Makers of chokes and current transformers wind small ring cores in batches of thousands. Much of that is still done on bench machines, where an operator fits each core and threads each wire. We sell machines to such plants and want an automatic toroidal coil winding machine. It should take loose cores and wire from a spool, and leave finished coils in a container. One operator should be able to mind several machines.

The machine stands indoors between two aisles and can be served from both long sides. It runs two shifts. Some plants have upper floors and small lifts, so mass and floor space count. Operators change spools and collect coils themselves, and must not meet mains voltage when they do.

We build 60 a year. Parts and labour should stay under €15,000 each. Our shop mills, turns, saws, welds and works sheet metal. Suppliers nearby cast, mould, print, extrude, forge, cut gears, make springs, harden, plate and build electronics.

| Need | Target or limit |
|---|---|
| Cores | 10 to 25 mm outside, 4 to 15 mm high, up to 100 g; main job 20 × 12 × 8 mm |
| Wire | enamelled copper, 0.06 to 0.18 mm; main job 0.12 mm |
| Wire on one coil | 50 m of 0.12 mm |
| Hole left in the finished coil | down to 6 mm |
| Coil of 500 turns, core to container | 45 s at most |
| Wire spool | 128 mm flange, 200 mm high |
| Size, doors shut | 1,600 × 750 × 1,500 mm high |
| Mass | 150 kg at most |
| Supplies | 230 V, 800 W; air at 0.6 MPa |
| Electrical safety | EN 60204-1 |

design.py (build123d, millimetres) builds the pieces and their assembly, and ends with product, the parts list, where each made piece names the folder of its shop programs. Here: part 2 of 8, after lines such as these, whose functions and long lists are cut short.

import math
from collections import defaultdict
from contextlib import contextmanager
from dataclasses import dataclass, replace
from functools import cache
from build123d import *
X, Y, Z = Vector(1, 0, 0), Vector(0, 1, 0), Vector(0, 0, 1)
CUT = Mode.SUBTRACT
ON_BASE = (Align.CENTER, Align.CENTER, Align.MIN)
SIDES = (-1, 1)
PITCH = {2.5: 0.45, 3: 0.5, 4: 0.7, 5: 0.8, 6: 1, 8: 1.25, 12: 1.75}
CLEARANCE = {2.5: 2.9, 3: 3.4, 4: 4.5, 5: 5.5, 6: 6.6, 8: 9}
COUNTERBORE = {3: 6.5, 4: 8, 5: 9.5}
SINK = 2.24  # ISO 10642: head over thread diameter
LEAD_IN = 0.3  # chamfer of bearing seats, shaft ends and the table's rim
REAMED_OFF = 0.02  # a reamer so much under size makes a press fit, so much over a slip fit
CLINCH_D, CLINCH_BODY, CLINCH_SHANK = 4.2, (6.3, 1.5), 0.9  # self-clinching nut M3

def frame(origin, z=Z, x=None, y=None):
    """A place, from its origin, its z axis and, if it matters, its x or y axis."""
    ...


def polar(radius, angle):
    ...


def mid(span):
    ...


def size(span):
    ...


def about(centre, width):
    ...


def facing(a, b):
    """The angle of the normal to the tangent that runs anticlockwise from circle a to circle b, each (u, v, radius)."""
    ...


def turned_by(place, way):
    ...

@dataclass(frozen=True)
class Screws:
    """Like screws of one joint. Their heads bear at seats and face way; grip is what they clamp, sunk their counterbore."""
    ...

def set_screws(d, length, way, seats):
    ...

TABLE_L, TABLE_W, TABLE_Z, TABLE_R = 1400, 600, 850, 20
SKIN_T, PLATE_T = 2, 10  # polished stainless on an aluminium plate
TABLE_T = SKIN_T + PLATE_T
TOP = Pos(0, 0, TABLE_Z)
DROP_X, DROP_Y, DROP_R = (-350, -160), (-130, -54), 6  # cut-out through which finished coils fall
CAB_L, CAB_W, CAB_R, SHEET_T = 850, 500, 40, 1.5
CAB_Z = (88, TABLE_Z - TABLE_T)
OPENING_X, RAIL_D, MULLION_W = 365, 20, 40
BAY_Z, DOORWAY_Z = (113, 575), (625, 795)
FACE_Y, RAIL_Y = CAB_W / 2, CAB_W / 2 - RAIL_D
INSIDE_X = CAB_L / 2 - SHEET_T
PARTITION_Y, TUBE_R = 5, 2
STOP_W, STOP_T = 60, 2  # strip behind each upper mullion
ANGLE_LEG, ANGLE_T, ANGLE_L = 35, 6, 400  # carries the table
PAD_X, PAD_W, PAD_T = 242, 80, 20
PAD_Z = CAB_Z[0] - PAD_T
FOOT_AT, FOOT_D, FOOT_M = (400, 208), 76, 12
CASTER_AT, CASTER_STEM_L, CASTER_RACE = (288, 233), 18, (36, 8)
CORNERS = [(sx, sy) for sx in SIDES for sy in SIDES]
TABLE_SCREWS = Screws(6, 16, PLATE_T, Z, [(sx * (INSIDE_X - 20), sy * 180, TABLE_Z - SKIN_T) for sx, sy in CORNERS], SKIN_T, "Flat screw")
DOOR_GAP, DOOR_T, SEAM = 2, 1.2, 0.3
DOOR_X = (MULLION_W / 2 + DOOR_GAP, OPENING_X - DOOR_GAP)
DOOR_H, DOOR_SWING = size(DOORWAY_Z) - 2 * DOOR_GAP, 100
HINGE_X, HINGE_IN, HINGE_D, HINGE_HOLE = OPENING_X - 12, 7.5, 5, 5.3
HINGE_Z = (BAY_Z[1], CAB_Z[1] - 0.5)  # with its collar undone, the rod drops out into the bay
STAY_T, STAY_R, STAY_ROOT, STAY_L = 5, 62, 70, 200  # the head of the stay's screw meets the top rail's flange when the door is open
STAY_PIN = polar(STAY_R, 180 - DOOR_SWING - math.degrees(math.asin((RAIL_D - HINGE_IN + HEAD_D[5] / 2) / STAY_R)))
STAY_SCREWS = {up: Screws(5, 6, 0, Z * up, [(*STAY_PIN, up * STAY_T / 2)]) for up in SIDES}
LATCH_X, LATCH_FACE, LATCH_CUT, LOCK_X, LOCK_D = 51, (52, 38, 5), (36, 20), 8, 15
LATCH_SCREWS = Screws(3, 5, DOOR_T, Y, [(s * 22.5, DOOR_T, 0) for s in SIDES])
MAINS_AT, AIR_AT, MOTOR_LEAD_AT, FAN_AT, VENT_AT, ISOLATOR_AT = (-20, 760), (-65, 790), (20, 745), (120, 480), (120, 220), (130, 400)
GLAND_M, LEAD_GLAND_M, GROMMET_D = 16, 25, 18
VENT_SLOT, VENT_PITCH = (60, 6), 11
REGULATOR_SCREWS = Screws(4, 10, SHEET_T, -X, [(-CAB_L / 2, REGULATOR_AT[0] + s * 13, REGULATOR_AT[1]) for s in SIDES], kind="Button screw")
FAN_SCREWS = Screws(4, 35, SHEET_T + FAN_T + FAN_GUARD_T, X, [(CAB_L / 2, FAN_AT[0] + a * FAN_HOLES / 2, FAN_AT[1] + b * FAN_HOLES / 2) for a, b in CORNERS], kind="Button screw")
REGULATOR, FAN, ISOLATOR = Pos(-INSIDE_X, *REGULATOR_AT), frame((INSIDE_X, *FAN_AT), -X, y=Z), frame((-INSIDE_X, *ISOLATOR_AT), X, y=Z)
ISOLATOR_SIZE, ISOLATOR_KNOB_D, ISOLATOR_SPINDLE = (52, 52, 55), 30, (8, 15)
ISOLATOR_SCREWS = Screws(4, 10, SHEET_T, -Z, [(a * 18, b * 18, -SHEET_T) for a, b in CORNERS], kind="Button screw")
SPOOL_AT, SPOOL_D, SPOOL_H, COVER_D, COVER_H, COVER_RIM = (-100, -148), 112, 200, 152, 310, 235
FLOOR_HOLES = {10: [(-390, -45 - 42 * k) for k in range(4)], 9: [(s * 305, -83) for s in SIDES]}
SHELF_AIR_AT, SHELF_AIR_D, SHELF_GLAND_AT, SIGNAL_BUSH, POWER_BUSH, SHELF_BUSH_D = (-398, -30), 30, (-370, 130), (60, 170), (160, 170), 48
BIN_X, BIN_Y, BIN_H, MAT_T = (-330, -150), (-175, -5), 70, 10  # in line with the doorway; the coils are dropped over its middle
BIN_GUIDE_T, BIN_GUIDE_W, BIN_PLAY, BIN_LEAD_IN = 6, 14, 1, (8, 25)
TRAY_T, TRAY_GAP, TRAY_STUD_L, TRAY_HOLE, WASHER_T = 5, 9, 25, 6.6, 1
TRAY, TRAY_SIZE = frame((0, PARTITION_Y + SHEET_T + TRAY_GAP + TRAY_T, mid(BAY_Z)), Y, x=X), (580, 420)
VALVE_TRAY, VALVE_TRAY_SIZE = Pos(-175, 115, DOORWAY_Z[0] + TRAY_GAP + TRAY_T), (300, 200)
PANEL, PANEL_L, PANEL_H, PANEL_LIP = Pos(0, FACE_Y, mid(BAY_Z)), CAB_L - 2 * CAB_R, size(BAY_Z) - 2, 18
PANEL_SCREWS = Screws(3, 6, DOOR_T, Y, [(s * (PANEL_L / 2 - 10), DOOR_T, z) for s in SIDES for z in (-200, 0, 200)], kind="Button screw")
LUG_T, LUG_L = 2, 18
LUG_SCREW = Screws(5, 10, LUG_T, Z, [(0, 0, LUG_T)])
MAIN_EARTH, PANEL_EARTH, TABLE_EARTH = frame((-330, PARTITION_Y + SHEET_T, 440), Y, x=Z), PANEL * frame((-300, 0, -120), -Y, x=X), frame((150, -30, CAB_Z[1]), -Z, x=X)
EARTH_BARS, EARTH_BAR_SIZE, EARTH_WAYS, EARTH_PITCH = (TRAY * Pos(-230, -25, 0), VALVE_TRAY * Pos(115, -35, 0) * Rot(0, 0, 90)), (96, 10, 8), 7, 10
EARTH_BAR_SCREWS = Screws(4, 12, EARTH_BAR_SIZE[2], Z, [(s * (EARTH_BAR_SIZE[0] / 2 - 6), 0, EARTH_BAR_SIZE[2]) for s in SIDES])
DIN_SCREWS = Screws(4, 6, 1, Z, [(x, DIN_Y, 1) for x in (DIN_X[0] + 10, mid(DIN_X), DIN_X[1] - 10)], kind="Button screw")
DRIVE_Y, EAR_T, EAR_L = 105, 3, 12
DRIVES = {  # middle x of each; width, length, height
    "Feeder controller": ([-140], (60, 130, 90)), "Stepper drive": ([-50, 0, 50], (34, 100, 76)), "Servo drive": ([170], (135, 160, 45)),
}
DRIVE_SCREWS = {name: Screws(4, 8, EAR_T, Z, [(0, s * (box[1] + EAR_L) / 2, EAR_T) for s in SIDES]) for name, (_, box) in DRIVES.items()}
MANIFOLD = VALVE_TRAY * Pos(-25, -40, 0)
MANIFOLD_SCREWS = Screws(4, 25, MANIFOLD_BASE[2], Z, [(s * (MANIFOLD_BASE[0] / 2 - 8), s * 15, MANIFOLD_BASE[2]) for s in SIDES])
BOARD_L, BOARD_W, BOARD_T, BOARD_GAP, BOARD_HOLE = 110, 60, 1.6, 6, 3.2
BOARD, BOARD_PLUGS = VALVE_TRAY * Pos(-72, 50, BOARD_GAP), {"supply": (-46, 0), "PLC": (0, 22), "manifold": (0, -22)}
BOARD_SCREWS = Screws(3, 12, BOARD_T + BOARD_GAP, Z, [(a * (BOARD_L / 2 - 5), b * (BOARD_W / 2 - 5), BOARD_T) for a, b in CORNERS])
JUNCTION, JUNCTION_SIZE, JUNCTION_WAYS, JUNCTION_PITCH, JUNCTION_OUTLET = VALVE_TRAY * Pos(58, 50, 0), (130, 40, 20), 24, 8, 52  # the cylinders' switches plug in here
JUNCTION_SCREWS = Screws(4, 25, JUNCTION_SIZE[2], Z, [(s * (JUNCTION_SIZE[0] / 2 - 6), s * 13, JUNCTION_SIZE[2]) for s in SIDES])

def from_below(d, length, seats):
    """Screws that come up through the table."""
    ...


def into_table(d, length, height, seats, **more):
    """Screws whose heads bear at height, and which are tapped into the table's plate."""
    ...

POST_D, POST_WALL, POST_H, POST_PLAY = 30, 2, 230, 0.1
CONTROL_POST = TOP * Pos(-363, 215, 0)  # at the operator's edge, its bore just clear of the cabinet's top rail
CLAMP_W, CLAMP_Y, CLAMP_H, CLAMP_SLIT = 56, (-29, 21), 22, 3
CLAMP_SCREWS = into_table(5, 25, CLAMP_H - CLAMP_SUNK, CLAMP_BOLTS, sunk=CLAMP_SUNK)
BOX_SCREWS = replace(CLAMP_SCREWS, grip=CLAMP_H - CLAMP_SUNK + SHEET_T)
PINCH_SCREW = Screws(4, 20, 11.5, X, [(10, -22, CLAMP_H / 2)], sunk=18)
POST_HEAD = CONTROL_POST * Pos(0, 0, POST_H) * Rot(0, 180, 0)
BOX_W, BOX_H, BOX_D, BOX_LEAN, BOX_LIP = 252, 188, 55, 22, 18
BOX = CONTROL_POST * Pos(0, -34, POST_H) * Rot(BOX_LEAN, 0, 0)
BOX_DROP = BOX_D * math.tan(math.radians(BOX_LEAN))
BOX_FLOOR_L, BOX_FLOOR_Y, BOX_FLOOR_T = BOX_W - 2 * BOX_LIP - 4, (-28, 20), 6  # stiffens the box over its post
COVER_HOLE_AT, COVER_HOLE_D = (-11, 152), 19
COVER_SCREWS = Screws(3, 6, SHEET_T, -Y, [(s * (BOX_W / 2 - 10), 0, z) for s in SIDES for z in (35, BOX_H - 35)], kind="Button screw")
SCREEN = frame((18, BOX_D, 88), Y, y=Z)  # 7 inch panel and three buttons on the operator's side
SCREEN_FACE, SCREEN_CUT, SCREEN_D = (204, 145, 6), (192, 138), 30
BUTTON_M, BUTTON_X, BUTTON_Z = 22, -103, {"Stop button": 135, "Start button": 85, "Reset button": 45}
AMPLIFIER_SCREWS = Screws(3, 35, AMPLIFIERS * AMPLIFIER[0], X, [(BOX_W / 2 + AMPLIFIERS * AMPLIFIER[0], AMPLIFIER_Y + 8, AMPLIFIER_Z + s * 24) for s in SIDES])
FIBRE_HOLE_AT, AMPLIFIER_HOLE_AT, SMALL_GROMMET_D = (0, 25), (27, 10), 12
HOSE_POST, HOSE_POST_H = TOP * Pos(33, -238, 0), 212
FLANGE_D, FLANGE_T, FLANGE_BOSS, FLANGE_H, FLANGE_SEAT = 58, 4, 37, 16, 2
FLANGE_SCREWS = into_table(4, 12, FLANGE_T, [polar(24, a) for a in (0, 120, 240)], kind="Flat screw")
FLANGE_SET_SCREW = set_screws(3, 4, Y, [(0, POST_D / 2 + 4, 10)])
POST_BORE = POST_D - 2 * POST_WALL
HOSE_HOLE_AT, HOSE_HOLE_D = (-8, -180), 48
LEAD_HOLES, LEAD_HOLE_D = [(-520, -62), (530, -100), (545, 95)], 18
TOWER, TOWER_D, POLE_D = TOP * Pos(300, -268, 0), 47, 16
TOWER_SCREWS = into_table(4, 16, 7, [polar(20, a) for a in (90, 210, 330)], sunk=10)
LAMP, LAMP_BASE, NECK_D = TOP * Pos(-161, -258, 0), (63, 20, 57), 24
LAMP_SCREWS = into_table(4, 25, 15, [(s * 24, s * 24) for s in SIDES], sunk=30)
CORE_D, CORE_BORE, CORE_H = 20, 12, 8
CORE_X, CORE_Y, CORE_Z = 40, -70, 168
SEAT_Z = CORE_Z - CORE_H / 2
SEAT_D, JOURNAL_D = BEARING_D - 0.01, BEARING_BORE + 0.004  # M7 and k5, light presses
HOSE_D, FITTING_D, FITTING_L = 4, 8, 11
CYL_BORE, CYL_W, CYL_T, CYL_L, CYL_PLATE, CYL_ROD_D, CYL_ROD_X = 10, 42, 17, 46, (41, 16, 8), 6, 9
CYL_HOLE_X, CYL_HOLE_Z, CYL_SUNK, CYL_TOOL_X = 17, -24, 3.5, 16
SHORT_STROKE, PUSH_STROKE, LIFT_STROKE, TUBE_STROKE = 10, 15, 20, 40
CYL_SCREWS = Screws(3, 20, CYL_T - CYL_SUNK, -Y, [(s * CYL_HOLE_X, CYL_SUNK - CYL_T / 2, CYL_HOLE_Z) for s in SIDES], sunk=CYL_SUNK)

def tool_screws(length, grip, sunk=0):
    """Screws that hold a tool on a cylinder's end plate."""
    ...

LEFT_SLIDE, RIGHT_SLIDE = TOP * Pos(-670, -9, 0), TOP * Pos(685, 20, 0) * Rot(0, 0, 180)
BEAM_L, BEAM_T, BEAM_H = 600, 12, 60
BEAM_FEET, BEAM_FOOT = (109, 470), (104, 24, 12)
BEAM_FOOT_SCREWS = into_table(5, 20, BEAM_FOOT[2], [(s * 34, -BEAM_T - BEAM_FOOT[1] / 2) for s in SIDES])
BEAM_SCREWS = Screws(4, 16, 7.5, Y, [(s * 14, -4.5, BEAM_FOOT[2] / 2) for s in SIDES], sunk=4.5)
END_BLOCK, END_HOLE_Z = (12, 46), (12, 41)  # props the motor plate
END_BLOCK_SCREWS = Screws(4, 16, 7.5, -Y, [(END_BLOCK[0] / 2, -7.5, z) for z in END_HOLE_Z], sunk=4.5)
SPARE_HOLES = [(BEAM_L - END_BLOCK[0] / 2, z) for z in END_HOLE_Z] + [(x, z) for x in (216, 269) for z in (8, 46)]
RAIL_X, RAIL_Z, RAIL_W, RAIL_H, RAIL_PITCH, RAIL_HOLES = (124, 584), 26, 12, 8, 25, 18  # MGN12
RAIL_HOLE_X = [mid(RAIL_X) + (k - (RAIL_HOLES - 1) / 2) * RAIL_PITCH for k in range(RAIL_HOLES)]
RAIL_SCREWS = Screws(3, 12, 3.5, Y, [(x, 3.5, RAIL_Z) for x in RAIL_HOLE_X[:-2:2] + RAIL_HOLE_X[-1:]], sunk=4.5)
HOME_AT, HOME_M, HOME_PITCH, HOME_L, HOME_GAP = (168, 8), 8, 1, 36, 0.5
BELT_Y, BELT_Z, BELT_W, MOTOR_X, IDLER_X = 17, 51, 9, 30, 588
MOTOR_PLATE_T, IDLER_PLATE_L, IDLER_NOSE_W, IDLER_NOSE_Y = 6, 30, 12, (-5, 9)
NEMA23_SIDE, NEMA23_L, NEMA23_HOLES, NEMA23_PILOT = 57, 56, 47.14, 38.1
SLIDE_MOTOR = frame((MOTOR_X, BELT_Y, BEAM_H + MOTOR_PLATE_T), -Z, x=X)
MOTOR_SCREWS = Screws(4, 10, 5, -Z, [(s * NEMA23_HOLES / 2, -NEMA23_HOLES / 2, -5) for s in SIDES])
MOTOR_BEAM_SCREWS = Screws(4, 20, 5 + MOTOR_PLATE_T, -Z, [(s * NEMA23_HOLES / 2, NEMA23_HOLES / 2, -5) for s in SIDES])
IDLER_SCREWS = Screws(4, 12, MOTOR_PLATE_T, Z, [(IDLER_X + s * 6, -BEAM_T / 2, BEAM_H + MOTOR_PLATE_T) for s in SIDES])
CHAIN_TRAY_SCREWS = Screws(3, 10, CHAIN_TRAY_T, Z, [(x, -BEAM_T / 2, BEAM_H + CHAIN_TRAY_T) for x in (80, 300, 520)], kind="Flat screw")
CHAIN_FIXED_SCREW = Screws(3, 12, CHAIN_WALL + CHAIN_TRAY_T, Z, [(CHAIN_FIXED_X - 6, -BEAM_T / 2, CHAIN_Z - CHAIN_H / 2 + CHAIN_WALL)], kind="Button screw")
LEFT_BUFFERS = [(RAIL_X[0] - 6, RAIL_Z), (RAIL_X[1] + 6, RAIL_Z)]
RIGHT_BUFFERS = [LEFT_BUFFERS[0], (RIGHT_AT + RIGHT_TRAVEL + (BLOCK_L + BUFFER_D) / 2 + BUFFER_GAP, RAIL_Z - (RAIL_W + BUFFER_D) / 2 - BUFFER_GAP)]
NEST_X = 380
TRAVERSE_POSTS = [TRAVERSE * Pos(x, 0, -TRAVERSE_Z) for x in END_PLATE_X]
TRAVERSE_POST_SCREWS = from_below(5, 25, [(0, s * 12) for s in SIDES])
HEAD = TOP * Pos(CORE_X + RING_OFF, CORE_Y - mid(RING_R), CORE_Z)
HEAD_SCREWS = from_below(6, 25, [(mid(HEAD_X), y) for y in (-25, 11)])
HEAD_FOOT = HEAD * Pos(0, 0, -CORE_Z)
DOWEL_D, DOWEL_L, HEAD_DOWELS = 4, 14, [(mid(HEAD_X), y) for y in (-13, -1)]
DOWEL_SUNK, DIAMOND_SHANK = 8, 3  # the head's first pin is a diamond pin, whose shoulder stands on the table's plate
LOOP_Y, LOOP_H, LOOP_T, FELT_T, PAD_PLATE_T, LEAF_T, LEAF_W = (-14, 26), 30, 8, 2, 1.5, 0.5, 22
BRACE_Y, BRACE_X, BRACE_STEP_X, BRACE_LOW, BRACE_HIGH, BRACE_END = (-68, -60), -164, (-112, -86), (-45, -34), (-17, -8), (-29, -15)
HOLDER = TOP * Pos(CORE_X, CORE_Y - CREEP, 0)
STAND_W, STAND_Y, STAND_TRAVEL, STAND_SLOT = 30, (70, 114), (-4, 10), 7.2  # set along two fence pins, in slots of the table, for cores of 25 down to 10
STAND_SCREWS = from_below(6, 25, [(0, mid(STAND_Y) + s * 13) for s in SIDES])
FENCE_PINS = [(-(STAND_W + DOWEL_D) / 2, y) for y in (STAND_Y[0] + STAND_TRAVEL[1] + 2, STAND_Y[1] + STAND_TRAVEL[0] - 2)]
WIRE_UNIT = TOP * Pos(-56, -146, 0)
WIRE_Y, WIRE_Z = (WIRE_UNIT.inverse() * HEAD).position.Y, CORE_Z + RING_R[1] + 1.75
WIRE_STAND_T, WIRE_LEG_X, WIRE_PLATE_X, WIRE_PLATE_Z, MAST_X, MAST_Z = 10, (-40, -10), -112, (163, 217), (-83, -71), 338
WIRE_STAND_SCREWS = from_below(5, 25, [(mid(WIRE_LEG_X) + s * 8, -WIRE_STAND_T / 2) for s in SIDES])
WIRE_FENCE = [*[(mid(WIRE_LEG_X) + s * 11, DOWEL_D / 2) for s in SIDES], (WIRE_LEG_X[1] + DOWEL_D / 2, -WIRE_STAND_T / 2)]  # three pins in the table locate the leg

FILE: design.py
BRACE_GAP = WIRE_UNIT.position.Y - WIRE_STAND_T - HEAD.position.Y - BRACE_Y[1]
BRACE_STAND_SCREWS = Screws(4, 40, size(BRACE_Y) + BRACE_GAP, -Y, [(mid(WIRE_LEG_X) + s * 8, WIRE_Y + BRACE_Y[0], CORE_Z + mid(BRACE_LOW)) for s in SIDES])
MAST_FOOT_W, MAST_FOOT_Z, MAST_SETTING, EAR_TOP = 28, (224, 248), 8, 266
MAST_SCREWS = Screws(3, 20, WIRE_STAND_T, -Y, [(mid(MAST_X) + s * 6, -2 * WIRE_STAND_T, mid(MAST_FOOT_Z)) for s in SIDES])
GUIDE_ARM, GUIDE_ARM_W = [(mid(MAST_X), 316), (-44, 291), (-7, 287)], 10  # pivot, knee and pulley; swung to set the wire's wrap, and clamped by its screw
GUIDE_ARM_SCREW = Screws(4, 20, WIRE_STAND_T, -Y, [(GUIDE_ARM[0][0], -2 * WIRE_STAND_T, GUIDE_ARM[0][1])])
TUBE_CYLINDER = frame((-10, CYL_T / 2, 212), X, y=-Y)
TUBE_CYL_SCREWS = replace(CYL_SCREWS, seats=[(-CYL_HOLE_X, CYL_SUNK - CYL_T / 2, z) for z in (CYL_HOLE_Z, CYL_HOLE_Z - TUBE_STROKE - 16)])
TUBE_HOLDER_T, TUBE_D, TUBE_L = 8, 2.5, 66.5  # forward, the tube ends over the ring's groove; back, 8 short of the shear's edge
TUBE_THREAD, TUBE_SETTING = (-2, 14), 1.5  # its reach is set by its thread and lock nut, its height by the holder's slots
TUBE_HOLDER_SCREWS = tool_screws(14, TUBE_HOLDER_T)
TUBE = TUBE_CYLINDER.inverse() * frame((TUBE_CYLINDER.position.X, WIRE_Y, WIRE_Z), X)
GUIDE_D, GUIDE_OFF, MAST_EYELET_Z, MAST_GUIDE_Z, THIMBLE_L, THIMBLE_HEAD = 18, 8, 330, 258, 14, 6
# The non-return clamp rides behind the tube: a sprung eccentric pawl pinches the wire on a ledge. Wire that runs out drags with 0.2 N; pulled back, it wedges the pawl at 8.5 degrees
CHECK_X, CHECK_Z, CHECK_WALL, CHECK_ROOF, CHECK_BACK_T, CHECK_DEPTH, CHECK_R = (-48, TUBE_CYLINDER.position.X), (209, 260), 8, 248, 8, 10, 3.5
CHECK_FLOOR, LEDGE_X, LEDGE_Z = WIRE_Y + 4.25, (-32, -14), WIRE_Z - 0.1
CHECK_SCREWS = Screws(3, 14, TUBE_HOLDER_T, X, [(CHECK_X[1] + TUBE_HOLDER_T, CHECK_FLOOR + CHECK_BACK_T / 2, z) for z in (215, 228)])
PAWL_R, PAWL_THROW, PAWL_T, PAWL_TAIL, PAWL_PIN = 10, 1.5, 7.7, (22, 6), (4, 8)
PAWL = Pos(-25.5, CHECK_FLOOR - PAWL_PIN[1] / 2, LEDGE_Z + PAWL_R)
PAWL_STOP = (CHECK_X[1] - PAWL.position.X, CHECK_ROOF - PAWL.position.Z)  # lifted for threading, the tail meets the roof's end
PAWL_LIFT = math.degrees(math.acos(PAWL_R / math.hypot(*PAWL_STOP)) - math.atan2(*PAWL_STOP))
PAWL_SPRING_D, PAWL_WIRE, PAWL_COILS, PAWL_FITTED, PAWL_FREE, PAWL_SEAT = 4, 0.25, 10, 14, 17.5, Vector(8, 0, PAWL_R - 2)
PAWL_SCREW = set_screws(5, 6, Z, [PAWL.position + PAWL_SEAT + Z * (PAWL_FITTED + 6)])
ANVIL_T, ANVIL_TOP, EYE_D, SHEAR_LINE, BLADE_BASE, BLADE_H, BLADE_W = 0.8, 21.5, 4, 16, 4, 9, 3
BLADE_PRESS, BLADE_RELIEF, BLADE_LAND, BLADE_ANGLE = 0.3, 2, 0.2, 40  # the edge springs the anvil aside by 0.3, four times its own shake, with 6 N or more
BLADE_HEEL_Z = BLADE_H - (BLADE_W + BLADE_PRESS - BLADE_LAND) / math.tan(math.radians(BLADE_ANGLE))
WIRE_SHEAR = frame((64.5 + CYL_T / 2, WIRE_Y, WIRE_Z - SHEAR_LINE), Z, y=-X)
SHEAR_SCREWS, BLADE_SCREWS = replace(CYL_SCREWS, grip=CYL_SCREWS.grip + ANVIL_T), tool_screws(10, BLADE_BASE)
SHEAR_ARM_T, SHEAR_ARM_W = 12, 14
SHEAR_ARM_Z = about(WIRE_SHEAR.position.Z + CYL_HOLE_Z - 1, SHEAR_ARM_T)
SHEAR_ARM_SCREWS = Screws(4, 16, WIRE_STAND_T, -Y, [(mid(WIRE_LEG_X) + s * 8, -WIRE_STAND_T, mid(SHEAR_ARM_Z)) for s in SIDES])
ROD_D, ROD_SCREW = 10, from_below(5, 25, [(0, 0)])
ROD_CLAMP_X, ROD_CLAMP_W, ROD_CLAMP_HOLE = (-10, 23), 14, 16
ROD_SET_SCREW = set_screws(4, 6, -X, [(-ROD_D / 2 - 6, 0, 0)])
TENSION_GUIDE_Z, TENSIONER_Z = 322, 271
# Where the wire comes through the table it passes a roller and a felt wiper; an upright keeps the tubes off it. Origin under the felt
GUIDE_STAND, GUIDE_BASE_X, GUIDE_BASE_Y, GUIDE_BASE_H, GUIDE_EAR = TOP * Pos(-103, -214, 0), (-41, 15), (1, 15), 8, ((-19, -8), 21)
GUIDE_POST_X, GUIDE_POST_W, GUIDE_POST_H, FOOT_ROLLER_AT, FOOT_ROLLER_D = -27, 8, 83, (-13.5, 15), 14
FELT_BLOCK_W, FELT_BLOCK_Z, FELT_PLATE_T = 16, (28, 51), 3
GUIDE_POST_SCREW, FELT_BLOCK_SCREW = (Screws(4, length, top, -Z, [(x, mid(GUIDE_BASE_Y), 0)], kind="Flat screw") for length, top, x in ((16, GUIDE_BASE_H, GUIDE_POST_X), (35, FELT_BLOCK_Z[0], 0)))
FELT_SCREWS = Screws(3, 12, FELT_PLATE_T + FELT_T, -Y, [(s * 4, GUIDE_BASE_Y[0] - FELT_T - FELT_PLATE_T, FELT_BLOCK_Z[1] - 5) for s in SIDES])
GUIDE_STAND_SCREWS = from_below(4, 20, [(x, mid(GUIDE_BASE_Y)) for x in (GUIDE_BASE_X[0] + 5, GUIDE_BASE_X[1] - 5)])
EYELET, EYELET_D = GUIDE_STAND * Pos(-17, -GUIDE_OFF, 0), 8

# ---------------------------------------------------------------- feeders: the linear one from the nest, the bowl from the middle of its floor
FEEDER = TOP * Pos(NEST_X, CORE_Y, 0)
LANE_W, LANE_DEPTH, LANE_JOG, LANE_END, CHUTE_SEAT = CORE_D + 0.6, 3, 14, 94.5, (79, 160)
CORE_TRACK_X, CORE_TRACK_Y, CORE_TRACK_Z = (-22, 110), (-36, 14), (157, SEAT_Z + LANE_DEPTH)
FENCE_T, FENCE_H = 11, 8  # stops the cores that come down the chute, and holds the nest's fibre head
SUPPORT_X, SUPPORT_Y, SUPPORT_T, VIBRATOR_Z = (-30, CORE_TRACK_X[1]), (CORE_TRACK_Y[0], 6), 3, (33, 110)
SUPPORT_TOP, SUPPORT_R, SUPPORT_NOSE = 177, 28, (-70, 138)
VIBRATOR_X, VIBRATOR_Y, VIBRATOR_LEAN = (-29, 43), (-32, 4), 6
STOOL_X, STOOL_Y, STOOL_T, STOOL_FOOT = (-24, 57), (-34, 6), 3, 18
CORE_TRACK_SCREWS = Screws(3, 10, SUPPORT_T, -Y, [(x, CORE_TRACK_Y[0] - SUPPORT_T, CORE_TRACK_Z[0] + 5) for x in (-16, 40, 84)], kind="Flat screw")
LANE_COVER_X = (18, 78)  # 3 over the cores, so that none rides up on another
LANE_COVER_SCREWS = Screws(3, 6, SHEET_T, Z, [(mid(LANE_COVER_X) + s * 20, CORE_TRACK_Y[0] + FENCE_T / 2, CORE_TRACK_Z[1] + FENCE_H + SHEET_T) for s in SIDES], kind="Button screw")
SUPPORT_SCREWS = Screws(4, 10, SUPPORT_T, Z, [(x, mid(VIBRATOR_Y), VIBRATOR_Z[1] + SUPPORT_T) for x in (2, 32)])
VIBRATOR_SCREWS = Screws(4, 10, STOOL_T, -Z, [(x, mid(VIBRATOR_Y), VIBRATOR_Z[0] - STOOL_T) for x in (-8, 30)])
STOOL_SCREWS = into_table(4, 12, STOOL_T, [(STOOL_X[0] - 12, mid(STOOL_Y)), (STOOL_X[1] + 12, mid(STOOL_Y))])
NEST_FIBRE = frame((-5, -11, CORE_TRACK_Z[1] + 3), Y, x=-X)
BOWL_Z, BOWL_R, BOWL_H, BOWL_FLOOR_T = 172, 102, 46, 2
BOWL = TOP * Pos(385, 180, BOWL_Z)
RAMP_R, RAMP_ARC, RAMP_RISE, RAMP_STEP, RAMPS = (76, BOWL_R - SHEET_T), 42, 5.2, 0.75, 6  # the spiral track inside
RAMP_TILT = math.degrees(math.asin(RAMP_RISE / (2 * mid(RAMP_R) * math.sin(math.radians(RAMP_ARC / 2)))))
RAMP_CANT = 5  # each ramp leans to the wall, by 3 at its upper end and by 6.4 at its lower
WIPER_L, WIPER_Z, WIPER_TOP = 50, (23.5, 28), 36  # its lower edge lies 2 over a flat core
WIPER = Rot(0, 0, 3 * RAMP_ARC) * Pos(BOWL_R - SHEET_T - 0.05, 0, 0) * Rot(0, 0, -125)
CONE_D, CONE_TOP_D, CONE_H, CONE_RIM = 148, 24, 13, 1
SPOUT_X, SPOUT_Z, SPOUT_L, SPOUT_NOTCH, GUTTER_W, GUTTER_H = NEST_X + LANE_END - BOWL.position.X, 25, 100, 43, 26, 9
SPOUT_WINDOW_H = 15
CHUTE_RUN, CHUTE_FALL, LINER_W, LINER_T = 149, 33, 19, 0.25  # ends level with the lane's floor
CHUTE_L = round(math.hypot(CHUTE_RUN, CHUTE_FALL))
CHUTE_SLOPE = math.degrees(math.atan(CHUTE_FALL / CHUTE_RUN))
CHUTE = BOWL * Pos(SPOUT_X, -SPOUT_L - 2, SPOUT_Z - SHEET_T) * Rot(CHUTE_SLOPE, 0, 0)
CARRIER_X, CARRIER_LEG, CARRIER_Y, CARRIER_Z, CARRIER_T, CARRIER_FOOT = (15, 115), 32, -123, (155, 198), 4, 36
APRON_X, APRON_Y, APRON_Z, APRON_GATE, APRON_LIP = (20, 112), -230, (163, 218), 184, 10  # stands across the foot of the chute, and stops cores that tumble
BOWL_FOOT = BOWL * Pos(0, 0, -BOWL_Z)
CARRIER_SCREWS = into_table(4, 12, CARRIER_T, [(CARRIER_X[0] + CARRIER_LEG / 2 + s * 8, CARRIER_Y + 26) for s in SIDES])
BOWL_BOLT = Screws(8, 25, BOWL_FLOOR_T + CONE_H, Z, [(0, 0, BOWL_FLOOR_T + CONE_H)])
DRIVE_TOP, DRIVE_BASE_Z, DRIVE_D, MOUNT_D, MOUNT_H = 12, (-110, -80), 140, 20, 12
PILLAR_H, PILLAR_AT = BOWL_Z + DRIVE_BASE_Z[0] - MOUNT_H, [polar(52, a) for a in (10, 130, 250)]
PILLAR_SCREWS = from_below(6, 25, PILLAR_AT)
BOWL_EARTH, STRAP_EARTH = frame((0, DRIVE_D / 2 + 2, mid(DRIVE_BASE_Z)), Y, x=-Z), BOWL_FOOT * Pos(-60, 90, 0)  # a strap bonds the drive past its rubber mounts
STRAP_SCREW = into_table(5, 12, LUG_T, [(0, 0)])
SENSOR_Z, SENSOR_REACH, SENSOR_GAP = 186, 15, 1
SENSOR_POST = BOWL_FOOT * Rot(0, 0, 193) * Pos(BOWL_R + SENSOR_GAP + SENSOR_REACH, ROD_CLAMP_HOLE, 0) * Rot(0, 0, -90)
RODS = {"Tension post": (TOP * Pos(-80, -220, 0), 329), "Sensor post": (SENSOR_POST, 193), "Hose stay": (TOP * Pos(286, -108, 0), 84)}
TIE_W, TIE_T, TIE_REACH, TIE_R = 4, 1, 13, 4.5
TIES = {"Tension post": (-90, (172, 256)), "Hose stay": (180, (66,))}  # the side on which the tubes run, and the heights
CONNECTOR, CONNECTOR_SIZE = TOP * Pos(510, -130, 0) * Rot(0, 0, -8), (34, 12, 11)  # in the linear feeder's lead


# ================================================================ features that the pieces share
def at_x(x):
    return Plane.YZ.offset(x)


def at_y(y):
    return Plane.XZ.offset(-y)


def at_z(z):
    return Plane.XY.offset(z)


def outline(plane, corners):
    """A sketch through corners (u, v), or (u, v, radius) where one is rounded."""
    with BuildSketch(plane) as sketch:
        Polygon(*[corner[:2] for corner in corners], align=None)
        for u, v, *radius in corners:
            if radius:
                fillet(sketch.vertices().sort_by_distance((u, v, 0))[0], radius[0])
    return sketch.sketch


def rectangle(u, v, radius=None):
    return [(a, b, radius) if radius else (a, b) for a, b in ((u[0], v[0]), (u[1], v[0]), (u[1], v[1]), (u[0], v[1]))]


def half_section(corners):
    """The sketch of a round piece, as (radius, z), to be revolved about z."""
    return outline(Plane.XZ, corners)


def folded(plane, path, t):
    """The section of a bent sheet that lies to the left of path. Bends have the inside radius t, or a corner's third number."""
    points = [Vector(*corner[:2]) for corner in path]
    runs = [(b - a).normalized() for a, b in zip(points, points[1:])]
    near, far = [], []
    for k, (point, corner) in enumerate(zip(points, path)):
        before, after = runs[max(k - 1, 0)], runs[min(k, len(runs) - 1)]
        across = point + Z.cross(before + after) * (t / (1 + before.dot(after)))
        inside, left = corner[2] if len(corner) > 2 else t, before.cross(after).Z > 0
        bend = 0 < k < len(runs)
        near.append((point.X, point.Y, *[inside + t * left] * bend))
        far.append((across.X, across.Y, *[inside + t * (not left)] * bend))
    return outline(plane, near + far[::-1])


def wrapped(plane, circles, thickness=0):
    """The outline that wraps circles (u, v, radius), given anticlockwise; with a thickness, the band round it."""
    with BuildSketch(plane) as sketch:
        for grown, mode in ((thickness, Mode.ADD), (0, CUT))[: 1 + bool(thickness)]:
            pairs = list(zip(circles, circles[1:] + circles[:1]))
            normals = [facing(a, b) for a, b in pairs]
            with BuildLine():
                for k, (a, b) in enumerate(pairs):
                    Line(*[Vector(*c[:2]) + polar(c[2] + grown, normals[k]) for c in (a, b)])
                    CenterArc(a[:2], a[2] + grown, normals[k - 1], (normals[k] - normals[k - 1]) % 360)
            make_face(mode=mode)
    return sketch.sketch


def sector(plane, radii, start, end):
    """A part of a ring, anticlockwise from start to end."""
    with BuildSketch(plane) as sketch:
        with BuildLine():
            for radius in radii:
                CenterArc((0, 0), radius, start, end - start)
            for angle in (start, end):
                Line(*[polar(radius, angle) for radius in radii])
        make_face()
    return sketch.sketch


def slot(plane, a, b, width):
    with BuildSketch(plane) as sketch:
        SlotCenterPoint(tuple(Vector(*a) / 2 + Vector(*b) / 2)[:2], b, width)
    return sketch.sketch


def block(x, y, z, mode=Mode.ADD):
    with Locations((mid(x), mid(y), mid(z))):
        Box(size(x), size(y), size(z), mode=mode)


def pegs(d, length, way, starts, mode=Mode.ADD):
    with Locations(*[frame(start, way) for start in starts]):
        Cylinder(d / 2, length, align=ON_BASE, mode=mode)


def holes(d, depth, way, starts):
    pegs(d, depth, way, starts, CUT)


@cache
def cutter(*corners):
    with BuildPart() as tool:
        revolve(half_section(corners))
    return tool.part


def sink(places, *corners):
    with Locations(*places):
        add(cutter(*corners), mode=CUT)


def clear(*joints):
    """Clearance holes through what the screws clamp, with counterbore or countersink."""
    for s in joints:
        r = CLEARANCE[s.d] / 2
        if s.kind == "Flat screw":
            mouth = [(r, r - SINK * s.d / 2), (SINK * s.d / 2, 0), (0, 0)]
        elif s.sunk:
            mouth = [(r, 0), (COUNTERBORE[s.d] / 2, 0), (COUNTERBORE[s.d] / 2, s.sunk), (0, s.sunk)]
        else:
            mouth = [(r, 0), (0, 0)]
        sink(s.places, (0, -s.grip), (r, -s.grip), *mouth)


def slotted(screws, setting, off=0):
    """Slots in place of clearance holes, so that the piece can be set along the vector setting; their middles lie off from the screws."""
    for seat in screws.seats:
        extrude(slot(Plane(seat, setting, screws.way), *[(end, 0) for end in about(off, setting.length)], CLEARANCE[screws.d]), screws.grip, dir=-screws.way, mode=CUT)


def clinch_holes(screws, t):
    """Holes for self-clinching nuts in the sheet that the screws hold to."""
    holes(CLINCH_D, t, -screws.way, [Vector(seat) - screws.way * screws.grip for seat in screws.seats])


def thread_depth(s):
    return math.ceil(2 * (s.length - s.grip + 1.5 * PITCH[s.d])) / 2


def tap(*joints, through=0):
    """Tapped holes for the screws: through so thick a wall, or blind, with the drill three pitches deeper."""
    for s in joints:
        r, core, end = s.d / 2, round(s.d - PITCH[s.d], 2) / 2, -s.grip - (through or thread_depth(s))
        floor = end - 3 * PITCH[s.d]
        foot = [(0, end)] if through else [(0, floor - core * math.tan(math.radians(31))), (core, floor), (core, end)]
        sink(s.places, *foot, (r, end), (r, -s.grip), (0, -s.grip))


def threads(*joints, through=0):
    """The tapped holes of a bought unit, for the product's list."""
    return [thread(s.d, Vector(seat) - s.way * s.grip, -s.way, through or thread_depth(s)) for s in joints for seat in s.seats]


def thread(d, start, way, length, male=False, pitch=None):
    return {"male": male, "d": d, "pitch": pitch or PITCH[d], "from": list(Vector(start)), "to": list(Vector(start) + way * length)}


def bearing_seats(depth, way, starts):
    """Reamed through, with a lead-in at both ends: a flanged bearing goes in from each face."""
    r = SEAT_D / 2
    sink([frame(start, way) for start in starts], (0, 0), (r + LEAD_IN, 0), (r, LEAD_IN), (r, depth - LEAD_IN), (r + LEAD_IN, depth), (0, depth))


def fittings(way, starts):
    """Throttled push-in fittings for 4 mm tube."""
    r, bore, top = FITTING_D / 2, (HOSE_D + 0.1) / 2, FITTING_L
    with Locations(*[frame(start, way) for start in starts]):
        add(cutter((0, 0), (r, 0), (r, top - 3), (r - 1, top - 2.5), (r - 1, top - 1), (r, top - 1), (r, top), (bore, top), (bore, top - 4), (0, top - 4)))


def needles(way, starts, length):
    """Setting screws, each with its lock nut and knob."""
    with Locations(*[frame(start, way) for start in starts]):
        add(cutter((0, 0), (2.5, 0), (2.5, length - 3.5), (1.2, length - 3.5), (1.2, length - 2), (2.8, length - 2), (2.8, length), (0, length)))


# ================================================================ cabinet: sheet and tube, MIG welded, then powder coated
WALL = Pos(CAB_L / 2, 0, CAB_Z[0])  # the right wall; the left one stands half a turn round
LEFT_WALL = Rot(0, 0, 180) * WALL
PAD = Pos(*FOOT_AT, PAD_Z + PAD_T / 2)


def wall_blank(place):
    """One side of the cabinet with both its rounded posts and their return flanges."""
    post, bend = OPENING_X - CAB_L / 2, CAB_R - SHEET_T
    path = [(post, -RAIL_Y), (post, -FACE_Y), (0, -FACE_Y, bend), (0, FACE_Y, bend), (post, FACE_Y), (post, RAIL_Y)]
    extrude(folded(Plane.XY, path, SHEET_T), size(CAB_Z), dir=Z)
    clinch_holes(PANEL_SCREWS.at(PANEL, place), SHEET_T)


def vents(y, z, count):
    for k in range(count):
        level = z - CAB_Z[0] + (k - (count - 1) / 2) * VENT_PITCH
        ends = [(y + s * (VENT_SLOT[0] - VENT_SLOT[1]) / 2, level) for s in SIDES]
        extrude(slot(Plane.YZ, *ends, VENT_SLOT[1]), SHEET_T, dir=-X, mode=CUT)


@cache
def make_left_wall():
    with BuildPart() as wall:
        wall_blank(LEFT_WALL)
        for d, (y, z) in ((GLAND_M + 0.3, MAINS_AT), (GROMMET_D, AIR_AT), (LEAD_GLAND_M + 0.3, MOTOR_LEAD_AT), (ISOLATOR_KNOB_D + 1, ISOLATOR_AT)):
            holes(d, SHEET_T, -X, [(0, -y, z - CAB_Z[0])])
        vents(-VENT_AT[0], VENT_AT[1], 8)
        clear(REGULATOR_SCREWS.at(Location(), LEFT_WALL), ISOLATOR_SCREWS.at(ISOLATOR, LEFT_WALL))
    return wall.part


@cache
def make_right_wall():
    with BuildPart() as wall:
        wall_blank(WALL)
        holes(LEAD_GLAND_M + 0.3, SHEET_T, -X, [(0, MOTOR_LEAD_AT[0], MOTOR_LEAD_AT[1] - CAB_Z[0])])
        vents(*FAN_AT, 6)
        clear(FAN_SCREWS.at(Location(), WALL))
    return wall.part


@cache
def make_top_rail():
    """A channel; its upper flange is notched for the tubes that come down the hose post."""
    height, notch = CAB_Z[1] - DOORWAY_Z[1], about(HOSE_POST.position.X, 36)
    with BuildPart() as rail:
        extrude(folded(at_x(-OPENING_X), [(RAIL_D, height), (0, height), (0, 0), (RAIL_D, 0)], SHEET_T), 2 * OPENING_X, dir=X)
        block(notch, (3 * SHEET_T, RAIL_D), (height - SHEET_T, height), CUT)
        holes(HINGE_HOLE, height, Z, [(s * HINGE_X, HINGE_IN, 0) for s in SIDES])
    return rail.part


def box_tube(length, width):
    """Rectangular tube along x, its face on y = 0."""
    with BuildSketch(at_x(-length / 2)) as section:
        with Locations((RAIL_D / 2, 0)):
            RectangleRounded(RAIL_D, width, TUBE_R)
            RectangleRounded(RAIL_D - 2 * SHEET_T, width - 2 * SHEET_T, TUBE_R - SHEET_T, mode=CUT)
    extrude(section.sketch, length, dir=X)


@cache
def make_middle_rail():
    width = DOORWAY_Z[0] - BAY_Z[1]
    with BuildPart() as rail:
        box_tube(2 * OPENING_X, width)
        holes(HINGE_HOLE, width, -Z, [(s * HINGE_X, HINGE_IN, width / 2) for s in SIDES])
    return rail.part


@cache
def make_bottom_rail():
    with BuildPart() as rail:
        box_tube(2 * OPENING_X, BAY_Z[0] - CAB_Z[0])
    return rail.part


@cache
def make_lower_mullion():
    with BuildPart() as mullion:
        box_tube(size(BAY_Z), MULLION_W)
    return mullion.part


@cache
def make_upper_mullion():
    with BuildPart() as mullion:
        box_tube(size(DOORWAY_Z), MULLION_W)
    return mullion.part


@cache
def make_door_stop():
    with BuildPart() as stop:
        extrude(outline(Plane.XZ, rectangle(about(0, STOP_W), about(0, DOOR_H), 2)), STOP_T, dir=Y)
    return stop.part


SIDE_ANGLE = Pos(INSIDE_X, 0, CAB_Z[1]) * Rot(0, 180, 0)


@cache
def make_side_angle():
    section = [(0, 0), (ANGLE_LEG, 0), (ANGLE_LEG, ANGLE_T), (ANGLE_T, ANGLE_T), (ANGLE_T, ANGLE_LEG), (0, ANGLE_LEG)]
    with BuildPart() as angle:
        extrude(outline(at_y(-ANGLE_L / 2), section), ANGLE_L, dir=Y)
        tap(TABLE_SCREWS.at(Location(), SIDE_ANGLE), through=ANGLE_T)
    return angle.part


def deck_sheet():
    """Fills the cabinet between its rails and walls; the top is z = 0."""
    with BuildSketch() as plan:
        RectangleRounded(2 * INSIDE_X, CAB_W - 2 * SHEET_T, CAB_R - SHEET_T)
        Rectangle(CAB_L, 2 * RAIL_Y, mode=Mode.INTERSECT)
    extrude(plan.sketch, SHEET_T, dir=-Z)

@cache
def make_floor():
    with BuildPart() as floor:
        deck_sheet()
        for d, places in FLOOR_HOLES.items():
            holes(d, SHEET_T, -Z, [(x, y, 0) for x, y in places])
    return floor.part


@cache
def make_shelf():
    with BuildPart() as shelf:
        deck_sheet()
        for d, (x, y) in ((SHELF_AIR_D, SHELF_AIR_AT), (EYELET_D + 0.3, SPOOL_AT), (GLAND_M + 0.3, SHELF_GLAND_AT), (SHELF_BUSH_D, SIGNAL_BUSH), (SHELF_BUSH_D, POWER_BUSH)):
            holes(d, SHEET_T, -Z, [(x, y, 0)])
    return shelf.part


@cache
def make_partition():
    with BuildPart() as partition:
        extrude(outline(Plane.XZ, rectangle((-INSIDE_X, INSIDE_X), (0, DOORWAY_Z[0] - SHEET_T - BAY_Z[0]))), SHEET_T, dir=Y)
    return partition.part


@cache
def make_foot_pad():
    """Under each corner; turned over, it serves the other hand."""
    x, y = (PAD_X - FOOT_AT[0], CAB_L / 2 - FOOT_AT[0]), (FACE_Y - PAD_W - FOOT_AT[1], FACE_Y - FOOT_AT[1])
    with BuildPart() as pad:
        extrude(outline(at_z(-PAD_T / 2), [(x[0], y[0]), (x[1], y[0]), (x[1], y[1], CAB_R), (x[0], y[1])]), PAD_T, dir=Z)
        holes(FOOT_M, PAD_T, Z, [(x - FOOT_AT[0], y - FOOT_AT[1], -PAD_T / 2) for x, y in (FOOT_AT, CASTER_AT)])
    return pad.part


LATCH = Pos(LATCH_X - HINGE_X, -HINGE_IN, 0)  # in the door's coordinates


@cache
def make_door():
    """A folded pan, its origin on the hinge; the same both ways up. The operator's side has two more."""
    x, z, face, back = (DOOR_X[0] - HINGE_X, DOOR_X[1] - HINGE_X), about(0, DOOR_H), -HINGE_IN, RAIL_D - HINGE_IN
    bend, shy = 2 * DOOR_T, DOOR_T + SEAM
    with BuildPart() as door:
        extrude(folded(at_z(z[0] + bend), [(x[0], back), (x[0], face), (x[1], face), (x[1], back)], DOOR_T), DOOR_H - 2 * bend, dir=Z)
        extrude(folded(at_x(x[0] + bend), [(back, z[1]), (face, z[1]), (face, z[0]), (back, z[0])], DOOR_T), size(x) - 2 * bend, dir=X)
        for level in (z[0], z[1] - DOOR_T):
            block((x[0] + SEAM, x[1] - SEAM), (face + bend + shy, back), (level, level + DOOR_T))
        holes(HINGE_HOLE, DOOR_H, Z, [(0, 0, z[0])])
        block(about(LATCH.position.X, LATCH_CUT[0]), (face, face + DOOR_T), about(0, LATCH_CUT[1]), CUT)
        clear(LATCH_SCREWS.at(LATCH))
    return door.part


@cache
def make_door_stay():
    """Welded under the door's upper flange, which it stiffens, and round the hinge rod; turned over, it serves the other hand"""
    (x, y), skin, back = STAY_PIN, 2 * DOOR_T + 0.1 - HINGE_IN, RAIL_D - HINGE_IN
    corners = [(-STAY_L, skin, 2), (7, skin, 2), (7, back + 3, 5), (x + 11, y + 2, 6), (x - 2, y + 11, 6), (-STAY_ROOT, back + 4, 20), (-STAY_L, back - 6, 2)]
    with BuildPart() as stay:
        extrude(outline(at_z(-STAY_T / 2), corners), STAY_T, dir=Z)
        holes(HINGE_HOLE, STAY_T, Z, [(0, 0, -STAY_T / 2)])
        tap(STAY_SCREWS[1], through=STAY_T)
    return stay.part


@cache
def make_hinge_rod():
    with BuildPart() as rod:
        Cylinder(HINGE_D / 2, size(HINGE_Z), align=ON_BASE)
    return rod.part


def table_joints():
    """The screws that are tapped into the table, and those that pass up through it."""
    tapped = [BEAM_FOOT_SCREWS.at(slide * Pos(x, 0, 0), TOP) for slide in (LEFT_SLIDE, RIGHT_SLIDE) for x in BEAM_FEET]
    tapped += [s.at(place, TOP) for s, place in ((CLAMP_SCREWS, CONTROL_POST), (FLANGE_SCREWS, HOSE_POST), (TOWER_SCREWS, TOWER), (LAMP_SCREWS, LAMP), (STOOL_SCREWS, FEEDER), (CARRIER_SCREWS, BOWL_FOOT), (STRAP_SCREW, STRAP_EARTH))]
    passing = [s.at(place, TOP) for s, place in ((HEAD_SCREWS, HEAD_FOOT), (WIRE_STAND_SCREWS, WIRE_UNIT), (GUIDE_STAND_SCREWS, GUIDE_STAND), (PILLAR_SCREWS, BOWL_FOOT))]
    passing += [TRAVERSE_POST_SCREWS.at(place, TOP) for place in TRAVERSE_POSTS] + [ROD_SCREW.at(place, TOP) for place, _ in RODS.values()]
    return tapped, passing


def table_layer(top, t):
    """Outline and the openings that plate and skin share."""
    with BuildSketch(at_z(top)) as plan:
        RectangleRounded(TABLE_L, TABLE_W, TABLE_R)
        with Locations((mid(DROP_X), mid(DROP_Y))):
            RectangleRounded(size(DROP_X), size(DROP_Y), DROP_R, mode=CUT)
        for d, places in ((POST_BORE, [tuple(p.position)[:2] for p in (CONTROL_POST, HOSE_POST)]), (HOSE_HOLE_D, [HOSE_HOLE_AT]), (LEAD_HOLE_D, LEAD_HOLES)):
            with Locations(*places):
                Circle(d / 2, mode=CUT)
        with Locations(*[(seat.X, seat.Y + mid(STAND_TRAVEL)) for seat in STAND_SCREWS.at(HOLDER, TOP).seats]):
            SlotCenterToCenter(size(STAND_TRAVEL), STAND_SLOT, rotation=90, mode=CUT)
    extrude(plan.sketch, t, dir=-Z)
    clear(*table_joints()[1])


TABLE_DOWELS = [(TOP.inverse() * place * Pos(x, y, 0)).position for place, pins in ((HEAD_FOOT, HEAD_DOWELS), (HOLDER, FENCE_PINS), (WIRE_UNIT, WIRE_FENCE)) for x, y in pins]
TABLE_EYELET = (TOP.inverse() * EYELET).position


@cache
def make_table_plate():
    with BuildPart() as plate:
        table_layer(-SKIN_T, PLATE_T)
        chamfer(plate.faces().sort_by(Axis.Z)[0].outer_wire().edges(), LEAD_IN)
        tap(*table_joints()[0], LUG_SCREW.at(TABLE_EARTH, TOP), through=PLATE_T)
        clear(TABLE_SCREWS.at(Location(), TOP))
        holes(DIAMOND_SHANK - REAMED_OFF, TABLE_T, -Z, TABLE_DOWELS[:1])
        holes(DOWEL_D - REAMED_OFF, TABLE_T, -Z, TABLE_DOWELS[1:])
        holes(EYELET_D, TABLE_T, -Z, [TABLE_EYELET])
    return plate.part


@cache
def make_table_skin():
    with BuildPart() as skin:
        table_layer(0, SKIN_T)
        chamfer(skin.faces().sort_by(Axis.Z)[-1].outer_wire().edges(), LEAD_IN)
        clear(*table_joints()[0])
        holes(DOWEL_D + 0.5, SKIN_T, -Z, TABLE_DOWELS)
        holes(EYELET_D + 0.5, SKIN_T, -Z, [TABLE_EYELET])
        holes(14, SKIN_T, Z, TABLE_SCREWS.at(Location(), TOP).seats)
    return skin.part


def tray_studs(plan):
    return [Vector(a * (plan[0] / 2 - 12), b * (plan[1] / 2 - 12)) for a, b in CORNERS]


def tray_blank(plan):
    """Its holes have play on the welded studs."""
    extrude(outline(Plane.XY, rectangle(about(0, plan[0]), about(0, plan[1]), 6)), TRAY_T, dir=-Z)
    holes(TRAY_HOLE, TRAY_T, -Z, tray_studs(plan))


@cache
def make_electrics_tray():
    with BuildPart() as tray:
        tray_blank(TRAY_SIZE)
        tap(DIN_SCREWS, EARTH_BAR_SCREWS.at(EARTH_BARS[0], TRAY), through=TRAY_T)
        tap(*[DRIVE_SCREWS[name].at(Pos(x, DRIVE_Y, 0)) for name, (places, _) in DRIVES.items() for x in places], through=TRAY_T)
    return tray.part


@cache
def make_valve_tray():
    fitted = ((EARTH_BAR_SCREWS, EARTH_BARS[1]), (MANIFOLD_SCREWS, MANIFOLD), (BOARD_SCREWS, BOARD), (JUNCTION_SCREWS, JUNCTION))
    with BuildPart() as tray:
        tray_blank(VALVE_TRAY_SIZE)
        tap(*[screws.at(place, VALVE_TRAY) for screws, place in fitted], through=TRAY_T)
    return tray.part


@cache
def make_electrics_cover():
    """Shuts the front bay; its folded edges lie along the rails"""
    half, length = PANEL_H / 2, 2 * (OPENING_X - DOOR_GAP)
    with BuildPart() as cover:
        extrude(folded(at_x(-length / 2), [(-PANEL_LIP, -half), (DOOR_T, -half), (DOOR_T, half), (-PANEL_LIP, half)], DOOR_T), length, dir=X)
        extrude(outline(Plane.XZ, rectangle(about(0, PANEL_L), about(0, PANEL_H - 8 * DOOR_T), 3)), DOOR_T, dir=Y)
        clear(PANEL_SCREWS)
    return cover.part


@cache
def make_valve_board():
    """Fuses the valves' 24 V and gives each coil its flyback diode and lamp"""
    with BuildPart() as board:
        extrude(outline(Plane.XY, rectangle(about(0, BOARD_L), about(0, BOARD_W))), BOARD_T, dir=Z)
        holes(BOARD_HOLE, BOARD_T, -Z, BOARD_SCREWS.seats)
    return board.part


@cache
def make_coil_bin():
    x, y, bend = about(0, size(BIN_X)), about(0, size(BIN_Y)), 2 * SHEET_T
    with BuildPart() as tray:
        extrude(folded(at_y(y[0] + bend), [(x[0], BIN_H), (x[0], 0), (x[1], 0), (x[1], BIN_H)], SHEET_T), size(y) - 2 * bend, dir=Y)
        extrude(folded(at_x(x[0] + bend), [(y[0], BIN_H), (y[0], 0), (y[1], 0), (y[1], BIN_H)], SHEET_T), size(x) - 2 * bend, dir=X)
    return tray.part


@cache
def make_bin_guide():
    """A horseshoe on the shelf, which leads the bin in and stops it under the drop"""
    (x, y), (flare, reach) = (size(side) / 2 + BIN_PLAY for side in (BIN_X, BIN_Y)), BIN_LEAD_IN
    arm = [(x + BIN_GUIDE_W, y + BIN_GUIDE_W, 3), (x + BIN_GUIDE_W, -y - reach, 2), (x + flare, -y - reach, 2), (x, -y, 10), (x, y, 1)]
    with BuildPart() as guide:
        extrude(outline(Plane.XY, arm + [(-u, v, radius) for u, v, radius in arm[::-1]]), BIN_GUIDE_T, dir=Z)
    return guide.part


@cache
def make_bin_mat():
    """Saves the enamel of the coils, which fall 400"""
    with BuildPart() as mat:
        extrude(outline(at_z(SHEET_T), rectangle(*[about(0, size(side) - 4 * SHEET_T) for side in (BIN_X, BIN_Y)], 3)), MAT_T, dir=Z)
    return mat.part


# ================================================================ control box and posts
@cache
def make_control_box():
    """Front, top, level bottom and two sides with lips for the cover, folded from one blank and TIG welded at its corners. The cover's outer face is y = 0."""
    t, half, bend, slope = SHEET_T, BOX_W / 2, 2 * SHEET_T, BOX_DROP / BOX_D
    with BuildPart() as box:
        extrude(folded(at_x(bend - half), [(t, -t * slope), (BOX_D, -BOX_DROP), (BOX_D, BOX_H), (t, BOX_H)], t), BOX_W - 2 * bend, dir=X)
        sides = [(half - BOX_LIP, t), (half, t), (half, BOX_D), (-half, BOX_D), (-half, t), (BOX_LIP - half, t)]
        extrude(folded(at_z(bend), sides, t), BOX_H - 2 * bend, dir=Z)
        front, back = BOX_D - bend - t, t + bend + t
        for x in (-half, half - t):
            extrude(outline(at_x(x), [(back, -back * slope), (front, -front * slope), (front, BOX_H), (back, BOX_H)]), t, dir=X)
        screen = SCREEN.position
        block(about(screen.X, SCREEN_CUT[0]), (BOX_D - t, BOX_D), about(screen.Z, SCREEN_CUT[1]), CUT)
        holes(BUTTON_M + 0.3, t, -Y, [(BUTTON_X, BOX_D, z) for z in BUTTON_Z.values()])
        holes(SMALL_GROMMET_D, t, -Z, [(*FIBRE_HOLE_AT, BOX_H)])
        holes(SMALL_GROMMET_D, t, -X, [(half, *AMPLIFIER_HOLE_AT)])
        post = BOX.inverse() * POST_HEAD
        holes(POST_BORE, t, turned_by(post, -Z), [post.position])
        clear(BOX_SCREWS.at(post))
        for screws in (COVER_SCREWS, AMPLIFIER_SCREWS):
            clinch_holes(screws, t)
    return box.part


@cache
def make_box_floor():
    """In the coordinates of the upper post clamp, which hangs under it."""
    with BuildPart() as plate:
        extrude(outline(at_z(-SHEET_T), rectangle(about(0, BOX_FLOOR_L), BOX_FLOOR_Y, 2)), BOX_FLOOR_T, dir=-Z)
        holes(POST_BORE, BOX_FLOOR_T, -Z, [(0, 0, -SHEET_T)])
        tap(BOX_SCREWS, through=BOX_FLOOR_T)
    return plate.part


@cache
def make_box_cover():
    with BuildPart() as cover:
        extrude(outline(Plane.XZ, rectangle(about(0, BOX_W), (0, BOX_H), 1)), SHEET_T, dir=Y)
        holes(COVER_HOLE_D, SHEET_T, Y, [(COVER_HOLE_AT[0], 0, COVER_HOLE_AT[1])])
        clear(COVER_SCREWS)
    return cover.part


def post_tube(length):
    with BuildPart() as tube:
        Cylinder(POST_D / 2, length, align=ON_BASE)
        holes(POST_BORE, length, Z, [(0, 0, 0)])
    return tube.part


@cache
def make_control_post():
    return post_tube(POST_H)


@cache
def make_hose_post():
    return post_tube(HOSE_POST_H - FLANGE_SEAT)


@cache
def make_post_clamp():
    """A slit block: one holds the post on the table, the other, upside down, carries the box."""
    with BuildPart() as clamp:
        extrude(outline(Plane.XY, rectangle(about(0, CLAMP_W), CLAMP_Y, 1)), CLAMP_H, dir=Z)
        holes(POST_D + POST_PLAY / 2, CLAMP_H, Z, [(0, 0, 0)])
        block(about(0, CLAMP_SLIT), (CLAMP_Y[0], 0), (0, CLAMP_H), CUT)
        clear(CLAMP_SCREWS, PINCH_SCREW)
        tap(PINCH_SCREW)
    return clamp.part


@cache
def make_post_flange():
    seat, bore = (POST_D + POST_PLAY) / 2, POST_BORE / 2
    section = [(bore, 0), (FLANGE_D / 2, 0), (FLANGE_D / 2, FLANGE_T), (FLANGE_BOSS / 2, FLANGE_T), (FLANGE_BOSS / 2, FLANGE_H),
               (seat + 0.5, FLANGE_H), (seat, FLANGE_H - 0.5), (seat, FLANGE_SEAT), (bore, FLANGE_SEAT)]
    with BuildPart() as flange:
        revolve(half_section(section))
        clear(FLANGE_SCREWS)
        tap(FLANGE_SET_SCREW, through=5)
    return flange.part


# ================================================================ slides
@cache
def make_slide_beam():
    with BuildPart() as beam:
        block((0, BEAM_L), (-BEAM_T, 0), (0, BEAM_H))
        tap(RAIL_SCREWS, through=BEAM_T)
        holes(4, BEAM_T, -Y, [(x, 0, z) for x, z in (*LEFT_BUFFERS, RIGHT_BUFFERS[1])])
        holes(HOME_M, BEAM_T, -Y, [(HOME_AT[0], 0, HOME_AT[1])])
        holes(4, BEAM_T, -Y, [(x, 0, z) for x, z in SPARE_HOLES])
        holes(3, BEAM_T, -Y, [(RAIL_HOLE_X[0] - k * RAIL_PITCH, 0, RAIL_Z) for k in (2, 4)])
        clear(END_BLOCK_SCREWS, *[BEAM_SCREWS.at(Pos(x, 0, 0)) for x in BEAM_FEET])
        tap(MOTOR_BEAM_SCREWS.at(SLIDE_MOTOR), IDLER_SCREWS, CHAIN_TRAY_SCREWS, CHAIN_FIXED_SCREW)
    return beam.part


@cache
def make_beam_foot():
    length, width, height = BEAM_FOOT
    with BuildPart() as foot:
        block(about(0, length), (-BEAM_T - width, -BEAM_T), (0, height))
        clear(BEAM_FOOT_SCREWS)
        tap(BEAM_SCREWS)
    return foot.part


@cache
def make_end_block():
    """Tapped alike in both edges, so that it fits either way round."""
    t, width = END_BLOCK
    with BuildPart() as end:
        block((0, t), (0, width), (0, BEAM_H))
        tap(END_BLOCK_SCREWS, END_BLOCK_SCREWS.at(Pos(t, width, 0) * Rot(0, 0, 180)))
    return end.part


@cache
def make_motor_plate():
    """In the motor's coordinates; NEMA 23 face."""
    with BuildPart() as plate:
        extrude(outline(Plane.XY, rectangle(about(0, 2 * MOTOR_X), about(0, 2 * (BELT_Y + BEAM_T)), 2)), MOTOR_PLATE_T, dir=Z)
        holes(NEMA23_PILOT + 0.3, MOTOR_PLATE_T, Z, [(0, 0, 0)])
        tap(MOTOR_SCREWS, through=MOTOR_PLATE_T)
        clear(MOTOR_BEAM_SCREWS)
    return plate.part
